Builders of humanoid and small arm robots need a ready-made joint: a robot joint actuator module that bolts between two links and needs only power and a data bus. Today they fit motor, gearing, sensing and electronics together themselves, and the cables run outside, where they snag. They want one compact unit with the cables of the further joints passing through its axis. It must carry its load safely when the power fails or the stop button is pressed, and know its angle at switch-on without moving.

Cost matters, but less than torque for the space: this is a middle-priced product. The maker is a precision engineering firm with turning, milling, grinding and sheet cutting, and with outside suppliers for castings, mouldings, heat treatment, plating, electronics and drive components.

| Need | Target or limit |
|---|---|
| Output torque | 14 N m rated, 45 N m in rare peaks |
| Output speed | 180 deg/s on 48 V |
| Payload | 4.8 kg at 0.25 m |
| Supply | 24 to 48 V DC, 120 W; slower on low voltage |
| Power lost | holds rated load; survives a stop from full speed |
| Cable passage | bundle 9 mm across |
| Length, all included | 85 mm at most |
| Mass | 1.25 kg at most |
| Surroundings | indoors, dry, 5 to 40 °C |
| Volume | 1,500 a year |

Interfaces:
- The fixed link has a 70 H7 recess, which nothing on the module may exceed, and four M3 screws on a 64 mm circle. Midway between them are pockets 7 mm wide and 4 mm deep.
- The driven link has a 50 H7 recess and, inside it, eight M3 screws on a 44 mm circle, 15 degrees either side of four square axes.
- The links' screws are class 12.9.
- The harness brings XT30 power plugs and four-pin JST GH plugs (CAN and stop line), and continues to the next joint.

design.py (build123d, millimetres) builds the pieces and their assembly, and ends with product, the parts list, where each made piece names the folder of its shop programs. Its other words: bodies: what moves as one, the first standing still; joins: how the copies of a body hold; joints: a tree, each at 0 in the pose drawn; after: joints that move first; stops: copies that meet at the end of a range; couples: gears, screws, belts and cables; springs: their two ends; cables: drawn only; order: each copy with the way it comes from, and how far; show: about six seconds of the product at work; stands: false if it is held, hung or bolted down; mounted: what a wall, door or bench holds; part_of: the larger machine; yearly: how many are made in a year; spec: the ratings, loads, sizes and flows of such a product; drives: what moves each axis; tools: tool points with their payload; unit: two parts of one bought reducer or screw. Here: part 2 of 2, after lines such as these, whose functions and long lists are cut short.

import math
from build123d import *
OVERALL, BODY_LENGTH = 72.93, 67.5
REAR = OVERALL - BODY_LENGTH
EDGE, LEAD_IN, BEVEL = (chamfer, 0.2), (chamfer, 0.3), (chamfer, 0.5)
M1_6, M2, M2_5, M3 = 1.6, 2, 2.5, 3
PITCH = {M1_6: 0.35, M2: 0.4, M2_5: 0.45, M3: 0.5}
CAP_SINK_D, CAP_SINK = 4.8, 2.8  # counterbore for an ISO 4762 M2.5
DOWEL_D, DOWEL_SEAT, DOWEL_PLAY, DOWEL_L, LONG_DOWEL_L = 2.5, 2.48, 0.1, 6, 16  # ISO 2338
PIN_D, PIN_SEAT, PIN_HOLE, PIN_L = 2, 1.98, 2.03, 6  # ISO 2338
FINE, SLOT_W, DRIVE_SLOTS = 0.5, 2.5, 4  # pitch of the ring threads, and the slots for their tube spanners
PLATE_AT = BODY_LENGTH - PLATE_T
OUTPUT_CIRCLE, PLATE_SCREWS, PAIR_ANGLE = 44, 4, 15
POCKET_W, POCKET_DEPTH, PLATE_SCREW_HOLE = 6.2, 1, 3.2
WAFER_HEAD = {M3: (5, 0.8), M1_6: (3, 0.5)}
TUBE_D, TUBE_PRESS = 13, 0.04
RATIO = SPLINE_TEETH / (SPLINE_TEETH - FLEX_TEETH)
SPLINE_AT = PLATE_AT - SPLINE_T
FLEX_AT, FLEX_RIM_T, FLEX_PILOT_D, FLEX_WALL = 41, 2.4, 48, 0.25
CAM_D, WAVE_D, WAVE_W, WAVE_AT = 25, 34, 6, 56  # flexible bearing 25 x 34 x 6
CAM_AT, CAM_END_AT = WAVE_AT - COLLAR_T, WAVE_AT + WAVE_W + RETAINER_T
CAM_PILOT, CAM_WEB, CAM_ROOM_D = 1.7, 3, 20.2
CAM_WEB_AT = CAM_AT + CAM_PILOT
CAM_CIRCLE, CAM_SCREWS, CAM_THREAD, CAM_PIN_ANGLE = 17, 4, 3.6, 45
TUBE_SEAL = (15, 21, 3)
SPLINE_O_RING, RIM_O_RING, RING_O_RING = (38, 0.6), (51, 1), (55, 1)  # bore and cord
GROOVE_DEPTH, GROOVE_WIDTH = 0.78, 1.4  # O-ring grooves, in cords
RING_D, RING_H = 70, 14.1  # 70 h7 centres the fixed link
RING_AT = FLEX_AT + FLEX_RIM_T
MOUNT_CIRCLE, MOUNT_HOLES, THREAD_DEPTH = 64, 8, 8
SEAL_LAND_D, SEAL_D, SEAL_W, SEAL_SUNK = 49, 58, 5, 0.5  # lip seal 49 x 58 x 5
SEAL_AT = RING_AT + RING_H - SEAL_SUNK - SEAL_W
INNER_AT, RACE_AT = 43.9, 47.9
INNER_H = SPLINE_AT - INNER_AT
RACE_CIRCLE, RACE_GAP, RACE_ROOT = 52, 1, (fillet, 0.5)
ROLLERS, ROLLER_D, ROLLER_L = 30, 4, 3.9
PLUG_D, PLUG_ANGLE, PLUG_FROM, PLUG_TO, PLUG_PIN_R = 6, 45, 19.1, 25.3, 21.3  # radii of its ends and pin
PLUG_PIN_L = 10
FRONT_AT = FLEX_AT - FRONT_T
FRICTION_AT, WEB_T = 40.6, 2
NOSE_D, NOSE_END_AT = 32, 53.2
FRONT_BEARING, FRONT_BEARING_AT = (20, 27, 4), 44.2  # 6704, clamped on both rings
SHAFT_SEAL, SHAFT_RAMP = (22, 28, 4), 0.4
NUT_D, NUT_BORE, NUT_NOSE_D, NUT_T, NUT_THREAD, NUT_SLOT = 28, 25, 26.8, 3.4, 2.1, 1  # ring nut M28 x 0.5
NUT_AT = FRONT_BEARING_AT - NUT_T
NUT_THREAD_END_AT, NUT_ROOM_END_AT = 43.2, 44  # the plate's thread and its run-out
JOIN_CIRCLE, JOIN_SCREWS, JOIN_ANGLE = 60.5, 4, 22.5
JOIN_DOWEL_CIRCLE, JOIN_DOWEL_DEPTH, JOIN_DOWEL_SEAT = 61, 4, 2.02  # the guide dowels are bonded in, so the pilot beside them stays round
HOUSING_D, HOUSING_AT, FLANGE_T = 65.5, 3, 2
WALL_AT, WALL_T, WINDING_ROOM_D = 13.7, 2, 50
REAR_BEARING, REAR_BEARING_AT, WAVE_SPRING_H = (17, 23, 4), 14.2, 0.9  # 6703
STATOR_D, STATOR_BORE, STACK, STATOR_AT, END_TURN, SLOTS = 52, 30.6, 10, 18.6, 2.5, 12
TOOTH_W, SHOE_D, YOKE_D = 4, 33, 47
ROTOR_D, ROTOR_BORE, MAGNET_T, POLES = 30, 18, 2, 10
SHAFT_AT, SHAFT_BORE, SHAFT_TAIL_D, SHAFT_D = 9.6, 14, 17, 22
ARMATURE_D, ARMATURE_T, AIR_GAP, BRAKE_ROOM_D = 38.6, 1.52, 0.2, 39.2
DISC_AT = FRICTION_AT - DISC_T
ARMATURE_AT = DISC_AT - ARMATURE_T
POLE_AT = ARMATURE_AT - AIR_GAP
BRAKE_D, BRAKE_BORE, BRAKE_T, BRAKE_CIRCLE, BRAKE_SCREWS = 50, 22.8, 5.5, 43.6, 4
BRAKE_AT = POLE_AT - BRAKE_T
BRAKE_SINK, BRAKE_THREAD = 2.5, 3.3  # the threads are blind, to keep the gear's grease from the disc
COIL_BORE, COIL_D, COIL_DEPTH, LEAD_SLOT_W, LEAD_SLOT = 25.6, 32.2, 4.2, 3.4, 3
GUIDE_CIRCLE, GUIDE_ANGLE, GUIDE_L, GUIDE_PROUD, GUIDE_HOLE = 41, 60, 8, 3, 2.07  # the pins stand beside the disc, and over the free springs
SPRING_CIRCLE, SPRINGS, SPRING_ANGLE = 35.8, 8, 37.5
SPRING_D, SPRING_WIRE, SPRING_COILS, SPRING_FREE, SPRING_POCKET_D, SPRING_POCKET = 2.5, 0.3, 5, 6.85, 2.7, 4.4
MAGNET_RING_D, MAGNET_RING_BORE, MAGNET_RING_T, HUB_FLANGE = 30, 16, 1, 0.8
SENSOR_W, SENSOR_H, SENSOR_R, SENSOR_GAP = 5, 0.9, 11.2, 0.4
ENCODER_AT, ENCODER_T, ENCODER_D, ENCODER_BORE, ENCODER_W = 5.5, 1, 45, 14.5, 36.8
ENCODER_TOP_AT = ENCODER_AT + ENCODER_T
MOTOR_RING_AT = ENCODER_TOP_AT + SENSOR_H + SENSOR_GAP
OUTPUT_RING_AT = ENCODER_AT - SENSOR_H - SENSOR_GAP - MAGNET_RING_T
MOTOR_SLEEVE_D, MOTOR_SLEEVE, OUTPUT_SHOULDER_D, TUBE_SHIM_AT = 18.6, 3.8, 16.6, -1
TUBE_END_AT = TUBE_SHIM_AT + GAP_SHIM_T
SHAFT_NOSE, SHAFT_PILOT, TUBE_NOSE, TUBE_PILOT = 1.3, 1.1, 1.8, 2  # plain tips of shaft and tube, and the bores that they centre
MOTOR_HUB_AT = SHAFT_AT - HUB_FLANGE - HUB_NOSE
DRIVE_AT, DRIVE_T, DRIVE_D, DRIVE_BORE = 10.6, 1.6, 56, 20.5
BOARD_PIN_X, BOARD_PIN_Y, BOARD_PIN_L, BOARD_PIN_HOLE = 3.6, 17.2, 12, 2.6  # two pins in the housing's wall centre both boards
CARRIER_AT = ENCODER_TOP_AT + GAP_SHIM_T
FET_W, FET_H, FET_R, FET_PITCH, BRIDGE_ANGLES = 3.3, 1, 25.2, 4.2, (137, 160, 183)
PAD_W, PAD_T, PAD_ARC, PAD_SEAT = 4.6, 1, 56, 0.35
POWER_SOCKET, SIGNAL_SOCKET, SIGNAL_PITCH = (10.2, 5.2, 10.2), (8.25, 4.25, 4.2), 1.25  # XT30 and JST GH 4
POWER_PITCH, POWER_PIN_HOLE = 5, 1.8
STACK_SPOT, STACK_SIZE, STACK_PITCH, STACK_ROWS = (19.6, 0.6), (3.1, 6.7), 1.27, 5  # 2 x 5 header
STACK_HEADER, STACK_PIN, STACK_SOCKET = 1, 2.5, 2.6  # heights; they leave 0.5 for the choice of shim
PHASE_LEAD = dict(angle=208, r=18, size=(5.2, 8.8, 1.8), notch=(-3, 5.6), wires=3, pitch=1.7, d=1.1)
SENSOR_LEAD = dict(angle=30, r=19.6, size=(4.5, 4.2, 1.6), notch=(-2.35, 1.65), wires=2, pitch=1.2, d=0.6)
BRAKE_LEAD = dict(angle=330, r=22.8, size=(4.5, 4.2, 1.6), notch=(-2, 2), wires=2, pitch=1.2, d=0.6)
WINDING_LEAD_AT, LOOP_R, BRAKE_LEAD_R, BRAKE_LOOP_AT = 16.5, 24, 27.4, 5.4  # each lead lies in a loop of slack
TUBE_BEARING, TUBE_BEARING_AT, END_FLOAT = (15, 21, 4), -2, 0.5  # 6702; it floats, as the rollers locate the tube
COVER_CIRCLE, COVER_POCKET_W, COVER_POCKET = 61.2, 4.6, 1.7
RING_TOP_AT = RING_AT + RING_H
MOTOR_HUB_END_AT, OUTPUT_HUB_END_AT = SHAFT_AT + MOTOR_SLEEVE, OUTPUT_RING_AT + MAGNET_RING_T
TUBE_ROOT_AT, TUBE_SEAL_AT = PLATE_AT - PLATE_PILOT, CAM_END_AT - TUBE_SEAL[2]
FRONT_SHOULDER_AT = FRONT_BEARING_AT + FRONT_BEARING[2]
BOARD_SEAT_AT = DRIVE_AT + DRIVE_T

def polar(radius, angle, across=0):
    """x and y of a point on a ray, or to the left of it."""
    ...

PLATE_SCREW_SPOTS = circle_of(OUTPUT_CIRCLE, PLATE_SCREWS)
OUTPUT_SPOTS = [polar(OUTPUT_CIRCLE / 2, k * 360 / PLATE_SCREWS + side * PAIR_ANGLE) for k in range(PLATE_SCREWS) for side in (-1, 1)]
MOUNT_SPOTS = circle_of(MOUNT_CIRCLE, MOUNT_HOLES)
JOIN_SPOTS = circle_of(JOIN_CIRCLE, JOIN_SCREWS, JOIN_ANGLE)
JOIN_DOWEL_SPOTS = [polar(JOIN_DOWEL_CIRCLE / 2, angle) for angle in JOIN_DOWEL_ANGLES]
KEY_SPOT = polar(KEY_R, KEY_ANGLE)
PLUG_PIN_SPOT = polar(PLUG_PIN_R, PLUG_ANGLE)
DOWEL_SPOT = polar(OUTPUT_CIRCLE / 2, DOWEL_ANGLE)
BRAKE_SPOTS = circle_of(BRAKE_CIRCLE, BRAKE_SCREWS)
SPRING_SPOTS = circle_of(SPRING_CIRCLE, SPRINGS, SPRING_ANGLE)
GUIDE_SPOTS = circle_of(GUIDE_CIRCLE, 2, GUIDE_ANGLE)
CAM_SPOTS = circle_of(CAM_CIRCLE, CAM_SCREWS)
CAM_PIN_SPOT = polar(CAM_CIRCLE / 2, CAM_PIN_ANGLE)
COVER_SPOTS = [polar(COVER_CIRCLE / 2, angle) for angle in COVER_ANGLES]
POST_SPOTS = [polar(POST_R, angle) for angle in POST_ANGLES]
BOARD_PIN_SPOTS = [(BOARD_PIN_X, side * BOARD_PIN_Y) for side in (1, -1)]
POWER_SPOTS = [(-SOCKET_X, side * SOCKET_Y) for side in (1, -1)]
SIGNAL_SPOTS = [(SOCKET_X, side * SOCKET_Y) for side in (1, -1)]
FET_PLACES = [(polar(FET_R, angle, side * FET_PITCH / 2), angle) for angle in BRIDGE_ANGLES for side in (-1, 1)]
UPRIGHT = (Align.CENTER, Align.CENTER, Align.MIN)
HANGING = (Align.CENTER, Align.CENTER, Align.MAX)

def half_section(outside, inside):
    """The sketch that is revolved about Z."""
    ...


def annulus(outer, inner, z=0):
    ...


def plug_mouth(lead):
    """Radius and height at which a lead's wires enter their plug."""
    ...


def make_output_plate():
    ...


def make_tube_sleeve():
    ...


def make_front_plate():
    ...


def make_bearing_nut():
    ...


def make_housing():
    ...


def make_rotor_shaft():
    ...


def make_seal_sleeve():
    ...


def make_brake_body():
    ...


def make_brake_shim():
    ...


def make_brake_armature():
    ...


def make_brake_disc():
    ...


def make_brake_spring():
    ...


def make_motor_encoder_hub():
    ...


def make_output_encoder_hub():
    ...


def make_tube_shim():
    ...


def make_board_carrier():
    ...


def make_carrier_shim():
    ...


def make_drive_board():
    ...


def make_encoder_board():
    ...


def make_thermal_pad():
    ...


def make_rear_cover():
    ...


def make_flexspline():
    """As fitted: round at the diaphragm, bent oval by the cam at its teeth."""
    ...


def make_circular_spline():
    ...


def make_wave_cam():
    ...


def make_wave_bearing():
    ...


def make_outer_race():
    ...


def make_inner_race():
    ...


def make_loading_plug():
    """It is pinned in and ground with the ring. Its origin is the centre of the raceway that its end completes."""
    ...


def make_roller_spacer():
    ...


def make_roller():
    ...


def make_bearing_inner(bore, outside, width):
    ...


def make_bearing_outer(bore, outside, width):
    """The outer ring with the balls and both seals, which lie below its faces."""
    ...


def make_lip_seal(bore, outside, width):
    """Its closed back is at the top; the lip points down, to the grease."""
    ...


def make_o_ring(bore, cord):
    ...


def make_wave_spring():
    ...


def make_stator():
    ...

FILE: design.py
def make_winding():
    """A coil on each tooth, and the ring that joins them to the leads."""
    side = 2.1
    with BuildPart() as winding:
        with BuildSketch(*[Plane((*polar(SHOE_D / 2, a), STACK / 2), (0, 0, 1), (*polar(1, a), 0)) for a in range(0, 360, 360 // SLOTS)]):
            RectangleRounded(STACK + 2 * END_TURN - 0.4, TOOTH_W + 2 * side, side)
            Rectangle(STACK, TOOTH_W, mode=Mode.SUBTRACT)
        extrude(amount=(YOKE_D - SHOE_D) / 2 - 0.5)
        extrude(annulus(WINDING_ROOM_D - 0.6, YOKE_D - 3, -END_TURN), 1.5)
    return winding.part


def make_rotor():
    with BuildPart() as rotor:
        with BuildSketch():
            add(annulus(ROTOR_D, ROTOR_BORE))
            with PolarLocations(ROTOR_D / 2, POLES):
                Rectangle(2 * MAGNET_T, 1, mode=Mode.SUBTRACT)
        extrude(amount=STACK)
        chamfer(rotor.edges().filter_by(GeomType.CIRCLE).group_by(SortBy.RADIUS)[0], EDGE[1])
    return rotor.part


def make_brake_coil():
    with BuildPart() as coil:
        extrude(annulus(COIL_D - 0.2, COIL_BORE + 0.2), COIL_DEPTH - 0.2)
    return coil.part


def make_magnet_ring():
    with BuildPart() as ring:
        revolve(half_section([(MAGNET_RING_D, 0), (MAGNET_RING_D, MAGNET_RING_T)],
                             [(MAGNET_RING_BORE, 0, EDGE), (MAGNET_RING_BORE, MAGNET_RING_T, EDGE)]), Axis.Z)
    return ring.part


def make_chip(width, height):
    with BuildPart() as chip:
        Box(width, width, height, align=UPRIGHT)
    return chip.part


def make_power_socket():
    """XT30: two cut corners key it."""
    length, width, height = POWER_SOCKET
    with BuildPart() as socket:
        with BuildSketch() as shell:
            Rectangle(length, width)
            chamfer(shell.vertices().group_by(Axis.X)[-1], 1.4)
        extrude(amount=height)
        with BuildSketch(Plane.XY.offset(height)):
            offset(shell.sketch, -0.6, kind=Kind.INTERSECTION)
        extrude(amount=-6, mode=Mode.SUBTRACT)
        with GridLocations(POWER_PITCH, 0, 2, 1):
            Cylinder(1, height - 1, align=UPRIGHT)
            Cylinder((POWER_PIN_HOLE - 0.1) / 2, DRIVE_T + 1, align=HANGING)
    return socket.part


def make_signal_socket():
    """JST GH: the plug's latch hooks into the notch in one wall, which also keys it."""
    length, width, height = SIGNAL_SOCKET
    with BuildPart() as socket:
        Box(length, width, height, align=UPRIGHT)
        with BuildSketch(Plane.XY.offset(height)):
            Rectangle(length - 1.8, width - 1.2)
            with Locations((0, width / 2)):
                Rectangle(3.6, 2)
        extrude(amount=-3, mode=Mode.SUBTRACT)
        with GridLocations(SIGNAL_PITCH, 0, 4, 1):
            Box(0.2, 0.6, height - 0.8, align=UPRIGHT)
    return socket.part


def plug_outline(size, z, tight=0):
    """T-shaped, so that a plug fits one way only and a pull on its wires can't draw it out."""
    deep, wide, _ = size
    with BuildSketch(Plane.XY.offset(z)) as shape:
        Rectangle(deep - 1.2 + tight, wide - 1 + tight)
        Rectangle(deep / 2, wide - 2, align=(Align.MIN, Align.CENTER))
    return shape.sketch


def make_lead_socket(size):
    with BuildPart() as socket:
        Box(*size, align=UPRIGHT)
        extrude(plug_outline(size, 0.3), size[2], mode=Mode.SUBTRACT)
    return socket.part


def make_lead_plug(size):
    with BuildPart() as plug:
        extrude(plug_outline(size, 0.3, tight=0.04), size[2] - 0.3)
    return plug.part


def make_stack_header():
    with BuildPart() as header:
        Box(*STACK_SIZE, STACK_HEADER, align=UPRIGHT)
        with GridLocations(STACK_PITCH, STACK_PITCH, 2, STACK_ROWS):
            Box(0.4, 0.4, STACK_HEADER + STACK_PIN, align=UPRIGHT)
    return header.part


def make_stack_socket():
    with BuildPart() as socket:
        Box(*STACK_SIZE, STACK_SOCKET, align=UPRIGHT)
        with GridLocations(STACK_PITCH, STACK_PITCH, 2, STACK_ROWS):
            Box(0.42, 0.42, STACK_PIN, align=UPRIGHT, mode=Mode.SUBTRACT)
    return socket.part


def make_dowel(d, length):
    with BuildPart() as dowel:
        Cylinder(d / 2, length, align=UPRIGHT)
        chamfer(dowel.edges().filter_by(GeomType.CIRCLE), EDGE[1])
    return dowel.part


def screw_section(size, length, head_d, head_h, crown):
    return half_section([(size, -length, (chamfer, 0.12 * size)), (size, 0), (head_d, 0), (head_d, head_h, (fillet, crown))], [(0, -length), (0, head_h)])


def make_cap_screw(size, length):
    head_d, key = {M2_5: (4.5, 2), M3: (5.5, 2.5)}[size]
    with BuildPart() as screw:
        revolve(screw_section(size, length, head_d, size, 0.15 * size), Axis.Z)
        with BuildSketch(Plane.XY.offset(size)):
            RegularPolygon(key / 2, 6, major_radius=False)
        extrude(amount=-0.55 * size, mode=Mode.SUBTRACT)
        with Locations((0, 0, size)):
            Cone(0.45 * key, 0.62 * key, 0.1 * key, align=HANGING, mode=Mode.SUBTRACT)
    return screw.part


def make_cross_screw(size, length, head_d, head_h, crown):
    span, depth = 0.56 * head_d, 0.5 * size
    with BuildPart() as screw:
        revolve(screw_section(size, length, head_d, head_h, crown), Axis.Z)
        with BuildSketch(Plane.XZ, Plane.YZ):
            Polygon((-span / 2, head_h), (-span / 6, head_h - depth), (span / 6, head_h - depth), (span / 2, head_h), align=None)
        extrude(amount=span / 8, both=True, mode=Mode.SUBTRACT)
        with Locations((0, 0, head_h)):
            Cone(0.1 * span, 0.27 * span, depth, align=HANGING, mode=Mode.SUBTRACT)
    return screw.part


# ---------------------------------------------------------------- assembly
def at(height, spot=(0, 0), turn=0, flip=False):
    """A place at a height above the rear face; flip turns the piece's z to the rear."""
    return Location((*spot, REAR + height), turn) * Rot(180 * flip, 0, 0)


def roller_angle(k):
    return PLUG_ANGLE + k * 360 / ROLLERS


def roller_place(k):
    return at(RACE_AT, turn=roller_angle(k)) * Pos(RACE_CIRCLE / 2, 0, 0) * Rot(0, 45 * (-1) ** k, 0)


def spacer_place(k):
    """A spacer lies flat on both its neighbours, so it leans a little."""
    lean = math.degrees(math.atan(math.sin(math.pi / ROLLERS)))
    return at(RACE_AT, turn=roller_angle(k + 0.5)) * Pos(RACE_CIRCLE / 2, 0, 0) * Rot(90 + lean * (-1) ** k, 0, 0)


def seated(size):
    """How far an O-ring's middle lies inside its groove."""
    return GROOVE_DEPTH * size[1] / 2


if __name__ == "__main__":
    roller, spacer, spring, magnet_ring = make_roller(), make_roller_spacer(), make_brake_spring(), make_magnet_ring()
    guide_dowel, armature_pin, board_pin = make_dowel(PIN_D, LONG_DOWEL_L), make_dowel(PIN_D, GUIDE_L), make_dowel(DOWEL_D, BOARD_PIN_L)
    transistor, sensor, spline_o_ring = make_chip(FET_W, FET_H), make_chip(SENSOR_W, SENSOR_H), make_o_ring(*SPLINE_O_RING)
    power_socket, signal_socket = make_power_socket(), make_signal_socket()
    lead_socket, lead_plug = make_lead_socket(BRAKE_LEAD["size"]), make_lead_plug(BRAKE_LEAD["size"])
    ring_screw, housing_screw, brake_screw = make_cap_screw(M3, 22), make_cap_screw(M2_5, 10), make_cap_screw(M2_5, 6)
    plate_screw, cam_screw = make_cross_screw(M3, 12, *WAFER_HEAD[M3], 0.25), make_cross_screw(M1_6, 6, *WAFER_HEAD[M1_6], 0.15)
    board_screw, cover_screw = make_cross_screw(M2, 10, 4, 1.6, 0.8), make_cross_screw(M2, 6, 4, 1.6, 0.8)
    phase_place, *lead_places = [at(DRIVE_AT, polar(lead["r"], lead["angle"]), lead["angle"], flip=True) for lead in (PHASE_LEAD, SENSOR_LEAD, BRAKE_LEAD)]
    assembly = Compound(children=[
        at(HOUSING_AT) * make_housing(),  # Housing-1
        at(FRONT_AT) * make_front_plate(),  # Front plate-1
        at(0) * make_rear_cover(),  # Rear cover-1
        at(PLATE_AT) * make_output_plate(),  # Output plate-1
        at(TUBE_ROOT_AT, flip=True) * make_tube_sleeve(),  # Tube sleeve-1
        at(RING_AT) * make_outer_race(),  # Outer race-1
        at(INNER_AT) * make_inner_race(),  # Inner race-1
        at(RACE_AT, turn=PLUG_ANGLE) * make_loading_plug(),  # Loading plug-1
        at(INNER_AT + 0.1, PLUG_PIN_SPOT) * make_dowel(DOWEL_D, PLUG_PIN_L),  # Plug pin-1
        *[roller_place(k) * roller for k in range(ROLLERS)],  # Roller
        *[spacer_place(k) * spacer for k in range(ROLLERS)],  # Roller spacer
        at(SEAL_AT) * make_lip_seal(SEAL_LAND_D, SEAL_D, SEAL_W),  # Output seal-1
        at(FLEX_AT) * make_flexspline(),  # Flexspline-1
        at(SPLINE_AT) * make_circular_spline(),  # Circular spline-1
        at(CAM_AT) * make_wave_cam(),  # Wave cam-1
        at(WAVE_AT) * make_wave_bearing(),  # Wave bearing-1
        at(FLEX_AT + seated(RIM_O_RING)) * make_o_ring(*RIM_O_RING),  # Rim O-ring-1
        at(RING_AT - seated(RING_O_RING)) * make_o_ring(*RING_O_RING),  # Race O-ring-1
        at(SPLINE_AT + seated(SPLINE_O_RING)) * spline_o_ring,  # Spline O-ring-1
        at(PLATE_AT - seated(SPLINE_O_RING)) * spline_o_ring,  # Spline O-ring-2
        at(SHAFT_AT) * make_rotor_shaft(),  # Rotor shaft-1
        at(FRONT_SHOULDER_AT) * make_seal_sleeve(),  # Seal sleeve-1
        at(CAM_END_AT, flip=True) * make_lip_seal(*TUBE_SEAL),  # Tube seal-1
        at(NOSE_END_AT, flip=True) * make_lip_seal(*SHAFT_SEAL),  # Shaft seal-1
        at(FRONT_BEARING_AT) * make_bearing_inner(*FRONT_BEARING),  # Front bearing inner-1
        at(FRONT_BEARING_AT) * make_bearing_outer(*FRONT_BEARING),  # Front bearing outer-1
        at(NUT_AT) * make_bearing_nut(),  # Bearing nut-1
        at(REAR_BEARING_AT) * make_bearing_inner(*REAR_BEARING),  # Rear bearing inner-1
        at(REAR_BEARING_AT) * make_bearing_outer(*REAR_BEARING),  # Rear bearing outer-1
        at(REAR_BEARING_AT - WAVE_SPRING_H) * make_wave_spring(),  # Wave spring-1
        at(TUBE_BEARING_AT) * make_bearing_inner(*TUBE_BEARING),  # Tube bearing inner-1
        at(TUBE_BEARING_AT) * make_bearing_outer(*TUBE_BEARING),  # Tube bearing outer-1
        at(STATOR_AT) * make_stator(),  # Stator-1
        at(STATOR_AT) * make_winding(),  # Stator winding-1
        at(STATOR_AT) * make_rotor(),  # Rotor-1
        at(BRAKE_AT) * make_brake_body(),  # Brake body-1
        at(POLE_AT) * make_brake_shim(),  # Brake shim-1
        at(POLE_AT - COIL_DEPTH) * make_brake_coil(),  # Brake coil-1
        at(ARMATURE_AT) * make_brake_armature(),  # Brake armature-1
        at(DISC_AT) * make_brake_disc(),  # Brake disc-1
        *[at(POLE_AT - SPRING_POCKET, spot) * spring for spot in SPRING_SPOTS],  # Brake spring
        at(SPLINE_AT - DOWEL_L / 2, DOWEL_SPOT) * make_dowel(DOWEL_D, DOWEL_L),  # Dowel-1

        *[at(FRONT_AT + JOIN_DOWEL_DEPTH - LONG_DOWEL_L, spot) * guide_dowel for spot in JOIN_DOWEL_SPOTS],  # Guide dowel
        at(FRONT_AT - LONG_DOWEL_L, KEY_SPOT) * make_dowel(DOWEL_D, LONG_DOWEL_L),  # Stator key-1
        *[at(POLE_AT + GUIDE_PROUD - GUIDE_L, spot) * armature_pin for spot in GUIDE_SPOTS],  # Armature pin
        at(CAM_WEB_AT + CAM_WEB - PIN_L, CAM_PIN_SPOT) * make_dowel(PIN_D, PIN_L),  # Cam pin-1
        *[at(WALL_AT + WALL_T - BOARD_PIN_L, spot) * board_pin for spot in BOARD_PIN_SPOTS],  # Board pin
        at(MOTOR_HUB_AT) * make_motor_encoder_hub(),  # Motor encoder hub-1
        at(TUBE_BEARING_AT) * make_output_encoder_hub(),  # Output encoder hub-1
        *[at(height) * magnet_ring for height in (MOTOR_RING_AT, OUTPUT_RING_AT)],  # Magnet ring
        at(CARRIER_AT) * make_board_carrier(),  # Board carrier-1
        at(ENCODER_TOP_AT) * make_carrier_shim(),  # Carrier shim-1
        at(TUBE_SHIM_AT) * make_tube_shim(),  # Tube shim-1
        at(ENCODER_AT) * make_encoder_board(),  # Encoder board-1
        at(ENCODER_TOP_AT, (0, SENSOR_R)) * sensor,  # Encoder chip-1
        at(ENCODER_AT, (0, -SENSOR_R), flip=True) * sensor,  # Encoder chip-2
        at(ENCODER_TOP_AT, STACK_SPOT) * make_stack_header(),  # Stack header-1
        at(DRIVE_AT - STACK_SOCKET, STACK_SPOT) * make_stack_socket(),  # Stack socket-1
        at(DRIVE_AT) * make_drive_board(),  # Drive board-1
        *[at(BOARD_SEAT_AT, spot, angle) * transistor for spot, angle in FET_PLACES],  # Transistor
        at(WALL_AT + PAD_SEAT - PAD_T) * make_thermal_pad(),  # Thermal pad-1
        *[at(DRIVE_AT, spot, flip=True) * power_socket for spot in POWER_SPOTS],  # Power socket
        *[at(ENCODER_AT, spot, turn, flip=True) * signal_socket for spot, turn in zip(SIGNAL_SPOTS, (0, 180))],  # Signal socket
        phase_place * make_lead_socket(PHASE_LEAD["size"]),  # Phase socket-1
        phase_place * make_lead_plug(PHASE_LEAD["size"]),  # Phase plug-1
        *[place * lead_socket for place in lead_places],  # Lead socket
        *[place * lead_plug for place in lead_places],  # Lead plug
        *[at(BODY_LENGTH - POCKET_DEPTH, spot, turn) * plate_screw for spot, turn in zip(PLATE_SCREW_SPOTS, (35, 50, 17, 77))],  # Plate screw
        *[at(RING_TOP_AT, spot) * ring_screw for spot in MOUNT_SPOTS[::2]],  # Ring screw
        *[at(FLEX_AT - CAP_SINK, spot) * housing_screw for spot in JOIN_SPOTS],  # Housing screw
        *[at(BRAKE_AT + BRAKE_SINK, spot, flip=True) * brake_screw for spot in BRAKE_SPOTS],  # Brake screw
        *[at(CAM_WEB_AT + CAM_WEB, spot) * cam_screw for spot in CAM_SPOTS],  # Cam screw
        *[at(ENCODER_AT, spot, flip=True) * board_screw for spot in POST_SPOTS],  # Board screw
        *[at(COVER_POCKET, spot, flip=True) * cover_screw for spot in COVER_SPOTS],  # Cover screw
    ])


# ---------------------------------------------------------------- product
FRONT, BACK = [0, 0, 1], [0, 0, -1]
GEAR = "strain wave gear set with its wave generator, size 14, hat type, high torque, 200 and 202 teeth"
CROSSED = "crossed roller bearing for size 14 hat gears, 38 x 70 x 15.1, preloaded, with seal"
MOTOR = "frameless torque motor 52 x 10, 48 V 120 W, 0.38 N m, 0.7 N m peak, with thermistor"


def copies(name, count):
    return [f"{name}-{k + 1}" for k in range(count)]


def point(height, spot=(0, 0)):
    return [*spot, REAR + height]


def put(names, way, travel=80):
    return {"put": [names] if isinstance(names, str) else names, "from": way, "travel": travel}


def fine_thread(male, size, datum, start, end):
    return [{"male": male, "d": size, "pitch": FINE, "from": [0, 0, start - datum], "to": [0, 0, end - datum]}]


def bearing(name):
    return [f"{name} bearing inner-1", f"{name} bearing outer-1"]


def winding_way(lead):
    """Radius, height and heading (out, up) of a lead that leaves the winding and comes back to its plug in a half turn."""
    mouth, level = plug_mouth(lead)
    bend = (WINDING_LEAD_AT - level) / 2
    return [(LOOP_R, WINDING_LEAD_AT, 1, 0), (LOOP_R + bend, level + bend, 0, -1), (LOOP_R, level, -1, 0), (mouth, level, -1, 0)]


def brake_way(lead):
    """Out of the coil, down the duct and past the drive board, then back up to the plug."""
    (mouth, level), bend, slot = plug_mouth(lead), 3 * lead["d"], POLE_AT - LEAD_SLOT + lead["d"]
    up, down = mouth + bend, mouth + 3 * bend
    return [(COIL_D / 2 - 0.1, slot, 1, 0), (BRAKE_LEAD_R - bend, slot, 1, 0), (BRAKE_LEAD_R, slot - bend, 0, -1), (BRAKE_LEAD_R, STATOR_AT, 0, -1),
            (down, DRIVE_AT, 0, -1), (down, BRAKE_LOOP_AT + bend, 0, -1), (up + bend, BRAKE_LOOP_AT, -1, 0), (up, BRAKE_LOOP_AT + bend, 0, 1),
            (up, level - bend, 0, 1), (mouth, level, -1, 0)]


def wires(lead, way, finishes):
    angle = lead["angle"]
    return [{"d": lead["d"], "finish": f"{finish} plastic",
             "through": [["frame", point(height, polar(r, angle, (k - (lead["wires"] - 1) / 2) * lead["pitch"])), [*polar(out, angle), up]]
                         for r, height, out, up in way(lead)]}
            for k, finish in enumerate(finishes)]


product = {
    "name": "Hollow-shaft robot joint actuator",
    "yearly": 1500,
    "pieces": {
        "Housing": {"folder": "housing", "material": "aluminium 6061-T6", "finish": "aluminium"},
        "Rear cover": {"folder": "rear_cover", "material": "aluminium 6061-T6", "finish": "aluminium"},
        "Output plate": {"folder": "output_plate", "material": "aluminium 6061-T6", "finish": "aluminium",
                         "threads": fine_thread(True, TUBE_D, PLATE_AT, TUBE_END_AT + TUBE_NOSE, OUTPUT_HUB_END_AT + FINE)},
        "Board carrier": {"folder": "board_carrier", "material": "aluminium 6061-T6", "finish": "aluminium"},
        "Front plate": {"folder": "front_plate", "material": "steel C45", "finish": "yellow passivate",
                        "threads": fine_thread(False, NUT_D, FRONT_AT, FRICTION_AT, NUT_THREAD_END_AT)},
        "Bearing nut": {"folder": "bearing_nut", "material": "free-cutting steel 11SMnPb30", "finish": "blackened steel",
                        "threads": fine_thread(True, NUT_D, 0, NUT_THREAD, 0)},
        # The shaft is not magnetic, so that it takes no flux from the brake
        "Rotor shaft": {"folder": "rotor_shaft", "material": "stainless steel 303", "finish": "stainless steel",
                        "threads": fine_thread(True, SHAFT_TAIL_D, SHAFT_AT, SHAFT_AT + SHAFT_NOSE, MOTOR_HUB_END_AT + FINE)},
        "Seal sleeve": {"folder": "seal_sleeve", "material": "bearing steel 100Cr6", "finish": "steel"},
        "Tube sleeve": {"folder": "tube_sleeve", "material": "bearing steel 100Cr6", "finish": "steel"},
        "Brake body": {"folder": "brake_body", "material": "mild steel S235", "finish": "zinc steel"},
        "Brake armature": {"folder": "brake_armature", "material": "steel DC01", "finish": "zinc steel"},
        "Brake disc": {"folder": "brake_disc", "material": "phenolic laminate", "finish": "#5b4632 plastic"},  # rigid resin-bonded friction material
        "Brake shim": {"folder": "brake_shim", "material": "stainless steel 304", "finish": "stainless steel"},
        "Carrier shim": {"folder": "carrier_shim", "material": "stainless steel 304", "finish": "stainless steel"},
        "Tube shim": {"folder": "tube_shim", "material": "stainless steel 304", "finish": "stainless steel"},
        "Brake spring": {"folder": "brake_spring", "material": "spring steel", "finish": "steel"},
        "Motor encoder hub": {"folder": "motor_encoder_hub", "material": "free-cutting steel 11SMnPb30", "finish": "blackened steel",
                              "threads": fine_thread(False, SHAFT_TAIL_D, MOTOR_HUB_AT, MOTOR_HUB_END_AT, SHAFT_AT + SHAFT_PILOT)},
        "Output encoder hub": {"folder": "output_encoder_hub", "material": "free-cutting steel 11SMnPb30", "finish": "blackened steel",
                               "threads": fine_thread(False, TUBE_D, TUBE_BEARING_AT, OUTPUT_HUB_END_AT, TUBE_SHIM_AT + TUBE_PILOT)},
        "Drive board": {"folder": "drive_board", "material": "FR4", "finish": "green plastic"},
        "Encoder board": {"folder": "encoder_board", "material": "FR4", "finish": "green plastic"},
        "Thermal pad": {"folder": "thermal_pad", "material": "silicone", "finish": "#7fa3c8 rubber"},  # ceramic-filled gap pad
        # The set is matched by its seller, with the cam ground and bored for the shaft; its tooth form is the seller's
        "Flexspline": {"bought": GEAR, "material": "alloy steel 42CrMo4", "finish": "steel", "grams": 44},
        "Circular spline": {"bought": GEAR, "material": "ductile iron", "finish": "blackened steel", "grams": 37},
        "Wave bearing": {"bought": GEAR, "material": "bearing steel 100Cr6", "finish": "steel", "grams": 11},
        "Wave cam": {"bought": GEAR, "material": "steel C45", "finish": "steel", "grams": 16},
        # The output bearing comes filled, with its rollers graded for a light preload
        "Outer race": {"bought": CROSSED, "material": "bearing steel 100Cr6", "finish": "blackened steel", "grams": 145},
        "Inner race": {"bought": CROSSED, "material": "bearing steel 100Cr6", "finish": "steel", "grams": 81,
                       "threads": [{"male": False, "d": M3, "pitch": PITCH[M3], "from": [*spot, INNER_H], "to": [*spot, INNER_H - THREAD_DEPTH]}
                                   for spot in OUTPUT_SPOTS + PLATE_SCREW_SPOTS]},
        "Loading plug": {"bought": CROSSED, "material": "bearing steel 100Cr6", "finish": "steel", "grams": 0.9},
        "Plug pin": {"bought": CROSSED, "material": "steel", "finish": "steel", "grams": 0.4},
        "Roller": {"bought": CROSSED, "material": "bearing steel 100Cr6", "finish": "steel", "grams": 0.38},
        "Roller spacer": {"bought": CROSSED, "material": "acetal (POM)", "finish": "white plastic", "grams": 0.02},
        "Output seal": {"bought": CROSSED, "material": "rubber NBR", "finish": "black rubber", "grams": 7},
        "Stator": {"bought": MOTOR, "material": "electrical steel M270-35A", "finish": "dark grey steel", "grams": 62},
        "Stator winding": {"bought": MOTOR, "material": "copper", "finish": "copper", "grams": 45},
        "Rotor": {"bought": MOTOR, "material": "steel", "finish": "chrome", "grams": 33},
        # A coil winder makes it to this size; it is no stock part
        "Brake coil": {"bought": "self-bonded solenoid coil 32 x 25.8 x 4, 189 turns of 0.224 mm in 13 layers, 7.5 ohm, 2.5 A to pull in, held at 1.3 W", "material": "copper", "finish": "copper", "grams": 6},
        "Magnet ring": {"bought": "nonius magnet ring 30 x 16 x 1, 32 and 31 pole pairs", "material": "ferrite", "finish": "#4a3b33 plastic", "grams": 2},
        # The rotor's bearings have C3 clearance, as the warm stainless shaft widens their inner rings
        **{f"{name} bearing {ring}": {"bought": f"ball bearing {code} {size[0]} x {size[1]} x {size[2]}", "material": "bearing steel 100Cr6", "finish": "steel", "grams": grams * share}
           for name, code, size, grams in (("Front", "6704-2RS C3", FRONT_BEARING, 6), ("Rear", "6703-2RS C3", REAR_BEARING, 4), ("Tube", "6702-2RS", TUBE_BEARING, 3.5))
           for ring, share in (("inner", 0.35), ("outer", 0.65))},
        "Shaft seal": {"bought": "radial shaft lip seal 22 x 28 x 4", "material": "rubber FKM", "finish": "brown rubber", "grams": 2},
        "Tube seal": {"bought": "radial shaft lip seal 15 x 21 x 3", "material": "rubber FKM", "finish": "brown rubber", "grams": 1},
        "Rim O-ring": {"bought": "ORING 51x1", "material": "rubber NBR"},
        "Race O-ring": {"bought": "ORING 55x1", "material": "rubber NBR"},
        "Spline O-ring": {"bought": "ORING 38x0.6", "material": "rubber NBR"},
        "Wave spring": {"bought": "bearing preload wave washer 22.5 x 20, 1.6 free, 25 N at 0.9", "material": "spring steel", "finish": "steel", "grams": 0.2},
        "Encoder chip": {"bought": "magnetic encoder chip iC-MU, 19 bit, 5 V", "material": "epoxy", "finish": "black plastic", "grams": 0.1},
        "Transistor": {"bought": "MOSFET CSD19537Q3, 100 V", "material": "epoxy", "finish": "black plastic", "grams": 0.03},
        "Power socket": {"bought": "board connector XT30UPB-M, 15 A", "material": "PA6", "finish": "yellow plastic", "grams": 0.9},
        "Signal socket": {"bought": "board connector JST BM04B-GHS-TBT", "material": "PA6", "finish": "white plastic", "grams": 0.2},
        "Phase socket": {"bought": "board connector Hirose DF65-3P-1.7V, 7 A", "material": "PA6", "finish": "black plastic", "grams": 0.1},
        "Phase plug": {"bought": "crimp plug Hirose DF65-3S-1.7C, 7 A", "material": "PA6", "finish": "grey plastic", "grams": 0.1},
        "Lead socket": {"bought": "board connector Molex Pico-EZmate 78171-0002", "material": "PA6", "finish": "white plastic", "grams": 0.05},
        "Lead plug": {"bought": "crimp plug Molex Pico-EZmate 78172-0002", "material": "PA6", "finish": "black plastic", "grams": 0.05},
        "Stack header": {"bought": "board-to-board connector, 2 x 5 contact pins, pitch 1.27", "material": "PA6", "finish": "black plastic", "grams": 0.1},
        "Stack socket": {"bought": "board-to-board connector, 2 x 5 contact sockets, pitch 1.27", "material": "PA6", "finish": "black plastic", "grams": 0.1},
        "Dowel": {"bought": "ISO2338 2.5x6"},
        "Guide dowel": {"bought": "ISO2338 2x16"},
        "Stator key": {"bought": "ISO2338 2.5x16"},
        "Armature pin": {"bought": "ISO2338 2x8"},
        "Cam pin": {"bought": "ISO2338 2x6"},
        "Board pin": {"bought": "ISO2338 2.5x12"},
        "Ring screw": {"bought": "ISO4762 M3x22", "finish": "blackened steel"},
        "Housing screw": {"bought": "ISO4762 M2.5x10", "finish": "blackened steel"},
        "Brake screw": {"bought": "ISO4762 M2.5x6", "finish": "blackened steel"},
        "Board screw": {"bought": "ISO7045 M2x10"},
        "Cover screw": {"bought": "ISO7045 M2x6"},
        **{name: {"bought": f"wafer head cross recess screw M{size}x{length} with locking patch", "material": "stainless steel 304", "finish": "stainless steel",
                  "threads": [{"male": True, "d": size, "pitch": PITCH[size], "from": [0, 0, 0], "to": [0, 0, -length]}]}
           for name, size, length in (("Plate screw", M3, 12), ("Cam screw", M1_6, 6))},
    },
    # Rollers and spacers go round at half the output's speed, and the balls of each bearing at about half its ring's
    # The wave bearing's outer ring stays with the flexspline, whose oval goes round with the cam
    # The brake disc also slides on the shaft's flats, within the air gap
    "bodies": {
        "frame": ["Housing-1"],
        "output": ["Output plate-1", "Tube sleeve-1", "Circular spline-1", "Inner race-1", "Loading plug-1", "Plug pin-1", "Dowel-1", "Output encoder hub-1",
                   "Tube shim-1", "Magnet ring-2", "Tube bearing inner-1", *copies("Spline O-ring", 2), *copies("Plate screw", PLATE_SCREWS),
                   *copies("Roller", ROLLERS), *copies("Roller spacer", ROLLERS)],
        "rotor": ["Rotor shaft-1", "Rotor-1", "Wave cam-1", "Wave bearing-1", "Cam pin-1", "Seal sleeve-1", "Tube seal-1", "Front bearing inner-1",
                  "Rear bearing inner-1", "Brake disc-1", "Motor encoder hub-1", "Magnet ring-1", *copies("Cam screw", CAM_SCREWS)],
        "armature": ["Brake armature-1"],
    },
    # All threads are locked with threadlocker. The encoder hubs are tightened to 2 N m, forty times what the motor's peak asks of
    # their inertia; a mandrel in its bore holds the shaft meanwhile.
    "joins": [
        ["Stator-1", "Housing-1", "glue"], ["Rotor-1", "Rotor shaft-1", "glue"], ["Brake coil-1", "Brake body-1", "glue"],
        ["Magnet ring-1", "Motor encoder hub-1", "glue"], ["Magnet ring-2", "Output encoder hub-1", "glue"],
        ["Dowel-1", "Inner race-1", "press"], ["Cam pin-1", "Wave cam-1", "press"], ["Tube sleeve-1", "Output plate-1", "press"],
        *[[name, "Housing-1", "press"] for name in ("Stator key-1", *copies("Board pin", 2))],
        # The 2 mm pins are set in reamed seats with anaerobic retaining compound
        *[[name, "Front plate-1", "glue"] for name in copies("Guide dowel", 2)],
        *[[name, "Brake body-1", "glue"] for name in copies("Armature pin", 2)],
        ["Output seal-1", "Outer race-1", "press"], ["Shaft seal-1", "Front plate-1", "press"], ["Tube seal-1", "Wave cam-1", "press"],
        ["Front bearing inner-1", "Rotor shaft-1", "press"], ["Rear bearing inner-1", "Rotor shaft-1", "press"],
        ["Tube bearing inner-1", "Output encoder hub-1", "press"],
        *[[name, "Drive board-1", "solder"] for name in ("Phase socket-1", "Stack socket-1", *copies("Lead socket", 2), *copies("Power socket", 2),
                                                         *copies("Transistor", len(FET_PLACES)))],
        *[[name, "Encoder board-1", "solder"] for name in ("Stack header-1", *copies("Encoder chip", 2), *copies("Signal socket", 2))],
        # The plugs click in behind small catches and come out again
        ["Phase plug-1", "Phase socket-1", "press"], ["Lead plug-1", "Lead socket-1", "press"], ["Lead plug-2", "Lead socket-2", "press"],
    ],
    "joints": [
        {"name": "output", "type": "hinge", "on": "frame", "moves": "output", "at": point(RACE_AT), "axis": FRONT, "after": {"brake": AIR_GAP}},
        {"name": "rotor", "type": "hinge", "on": "frame", "moves": "rotor", "at": point(FRONT_BEARING_AT), "axis": FRONT},
        # Hot and on 21.6 V the coil gives 400 ampere-turns: 49 N against the springs' 25 over a gap worn to 0.4.
        {"name": "brake", "type": "slide", "on": "frame", "moves": "armature", "at": point(ARMATURE_AT), "axis": BACK, "range": [0, AIR_GAP]},
    ],
    "stops": [{"joint": "brake", "at": 0, "between": ["Brake armature-1", "Brake disc-1"]},
              {"joint": "brake", "at": AIR_GAP, "between": ["Brake armature-1", "Brake body-1"]}],
    # The brake is no stronger, so that it slips and spares the gear when it closes at full speed.
    "springs": [{"copy": name, "from": ["frame", point(POLE_AT - SPRING_POCKET, spot)], "to": ["armature", point(ARMATURE_AT, spot)]}
                for name, spot in zip(copies("Brake spring", SPRINGS), SPRING_SPOTS)],
    # The flexspline stands still, so the circular spline turns the same way as the rotor.
    "couples": [{"follows": "rotor", "drive": "output", "ratio": RATIO, "between": ["Wave bearing-1", "Circular spline-1"], "unit": True}],
    # At 70% efficiency the motor needs 0.2 N m for the rated torque and 0.64 for the peak; full speed needs 48 V.
    # The peak is an overload for rare moments; the controller keeps everyday starts and stops under the gear's 36 N m.
    "drives": [{"joint": "output", "by": ["Stator-1", "Rotor-1"], "rated": 14, "peak": 45, "speed": 180, "brake": True}],
    "tools": [{"on": "Output plate-1", "at": point(BODY_LENGTH), "payload_kg": 4.8}],
    # Rails:   VBUS 24 to 48 V, 5 A, from the host through either XT30; the other passes it on to the next joint.
    #          +5 V, 0.5 A, from VBUS (LM5166X): encoders and CAN.   +3.3 V, 0.5 A, from +5 V (TLV75533): controller.
    # Motor:   3.5 A rated, 6.4 A peak; DRV8353 and six MOSFETs; three AWG 22 leads to the 7 A phase plug.
    # Brake:   DRV110 regulates 2.5 A for 47 ms, then 0.42 A, whatever the controller does; a 1 A slow fuse drops the brake
    #          if its switch shorts; two leads down the housing's duct to their plug.
    # Sensors: the winding's thermistor, two leads to its plug and an analogue input; both encoders by SPI on the stack header.
    # Stop:    the host's button breaks the enable line on the signal sockets and cuts VBUS. That line wakes the gate driver and feeds
    #          the brake's regulator; the controller only reads it, through 220k.
    # Surge:   SMBJ48A clamps VBUS under 78 V, within the 80 and 100 V parts; the 65 V converter lies behind 33 ohm and its own clamp.
    #          Over 53 V the controller switches the bridge off and drops the brake.
    # CAN:     both signal sockets meet at the stack header; there a NUP2105L clamps both lines under 44 V, ahead of the 58 V transceiver.
    # Host:    it fuses the supply, takes the braking energy, and earths and cools the case through the mounting ring.
    "cables": [*wires(PHASE_LEAD, winding_way, ("yellow", "green", "blue")), *wires(SENSOR_LEAD, winding_way, ("white", "white")),
               *wires(BRAKE_LEAD, brake_way, ("red", "black"))],
    "order": [
        {"group": "output bearing", "steps": [
            {"put": ["Inner race-1", "Outer race-1", "Loading plug-1", "Plug pin-1", "Output seal-1", *copies("Roller", ROLLERS), *copies("Roller spacer", ROLLERS)]},
            put("Dowel-1", FRONT)]},
        {"group": "bearing plate", "steps": [
            {"put": ["Front plate-1"]}, put(copies("Guide dowel", 2), BACK), put(bearing("Front"), BACK), put("Bearing nut-1", BACK)]},
        {"group": "shaft", "steps": [{"put": ["Rotor shaft-1"]}, put("Rotor-1", BACK), put(bearing("Rear"), BACK)]},
        {"group": "wave generator", "steps": [{"put": ["Wave cam-1", "Wave bearing-1"]}, put("Cam pin-1", BACK)]},
        # The brake is stacked pole face up on a mandrel that centres the disc. The armature is pressed down and the coil keeps it there;
        # the plate shuts the stack in and is screwed fast before anything is moved.
        # The air gap is gauged in the brake's bore, and the brake is released while the shaft's square enters the disc.
        # For service the plate draws off the shaft's front end with the whole brake; the rotor stays glued.
        {"group": "rotor line", "steps": [
            {"put": ["Brake body-1"]}, put("Brake coil-1", FRONT), put(copies("Armature pin", 2), FRONT),
            put(copies("Brake spring", SPRINGS), FRONT), put("Brake armature-1", FRONT), put("Brake shim-1", FRONT), put("Brake disc-1", FRONT),
            put("@bearing plate", FRONT), put(copies("Brake screw", BRAKE_SCREWS), BACK),
            put("@shaft", BACK), put("Seal sleeve-1", FRONT), put("Shaft seal-1", FRONT)]},
        {"group": "output flange", "steps": [{"put": ["Output plate-1"]}, put("Tube sleeve-1", BACK)]},
        {"group": "drive", "steps": [
            {"put": ["Drive board-1"]}, put(copies("Transistor", len(FET_PLACES)), FRONT),
            put(["Phase socket-1", "Stack socket-1", *copies("Lead socket", 2), *copies("Power socket", 2)], BACK)]},
        {"group": "encoder", "steps": [
            {"put": ["Encoder board-1"]}, put(["Encoder chip-1", "Stack header-1"], FRONT), put(["Encoder chip-2", *copies("Signal socket", 2)], BACK)]},
        {"group": "motor ring", "steps": [{"put": ["Motor encoder hub-1"]}, put("Magnet ring-1", BACK)]},
        {"group": "output ring", "steps": [
            {"put": ["Output encoder hub-1"]}, put("Magnet ring-2", FRONT), put(bearing("Tube"), BACK), put("Tube shim-1", FRONT)]},
        {"put": ["Housing-1"]}, put(copies("Board pin", 2), BACK), put("Stator key-1", FRONT),
        put(["Stator-1", "Stator winding-1"], FRONT), put("Wave spring-1", FRONT),
        # A handle screwed to the cam's threads holds the shaft against the magnets' pull.
        put("@rotor line", FRONT), put(copies("Housing screw", JOIN_SCREWS), FRONT),
        # The plugs stand up in the board's notches as it goes down, and are then laid over into their sockets.
        put("Thermal pad-1", BACK), put("@drive", BACK), put(["Phase plug-1", *copies("Lead plug", 2)], BACK), put("@motor ring", BACK),
        put("Rim O-ring-1", FRONT), put("Flexspline-1", FRONT), put("Race O-ring-1", FRONT), put("@output bearing", FRONT),
        put("Spline O-ring-1", FRONT), put("Circular spline-1", FRONT),
        # The wave generator enters the flexspline last, turning, at the toothed end: the diaphragm's round neck can't take its oval.
        # The rotor turns while the ring screws are tightened, so that the gear centres itself on the cam within its pilots' play.
        put("@wave generator", FRONT), put(copies("Cam screw", CAM_SCREWS), FRONT), put("Tube seal-1", FRONT),
        put(copies("Ring screw", MOUNT_HOLES // 2), FRONT),
        put("Spline O-ring-2", FRONT), put("@output flange", FRONT), put(copies("Plate screw", PLATE_SCREWS), FRONT),
        put("Board carrier-1", BACK), put("Carrier shim-1", BACK), put("@encoder", BACK), put(copies("Board screw", len(POST_SPOTS)), BACK),
        put("@output ring", BACK), put("Rear cover-1", BACK), put(copies("Cover screw", len(COVER_SPOTS)), BACK),
    ],
    "show": [{"move": {"brake": AIR_GAP}, "seconds": 0.3}, {"move": {"output": 200}, "seconds": 2}, {"move": {"output": -60}, "seconds": 2.5},
             {"move": {"output": 0}, "seconds": 1}, {"move": {"brake": 0}, "seconds": 0.3}],
    "stands": False,
    # The host's link lies on the outer race; its four screws pass through into the front plate
    "mounted": ["Outer race-1"],
    "part_of": "robot arm",
    "spec": {"size": [RING_D, RING_D, OVERALL], "grams": 1108, "volts": 48, "watts": 120,
             "mates": [["Outer race-1", f"PCD {MOUNT_CIRCLE}"], ["Output plate-1", f"PCD {OUTPUT_CIRCLE}"]],
             "loads": [{"joint": "output", "newton_metres": 45}]},
}
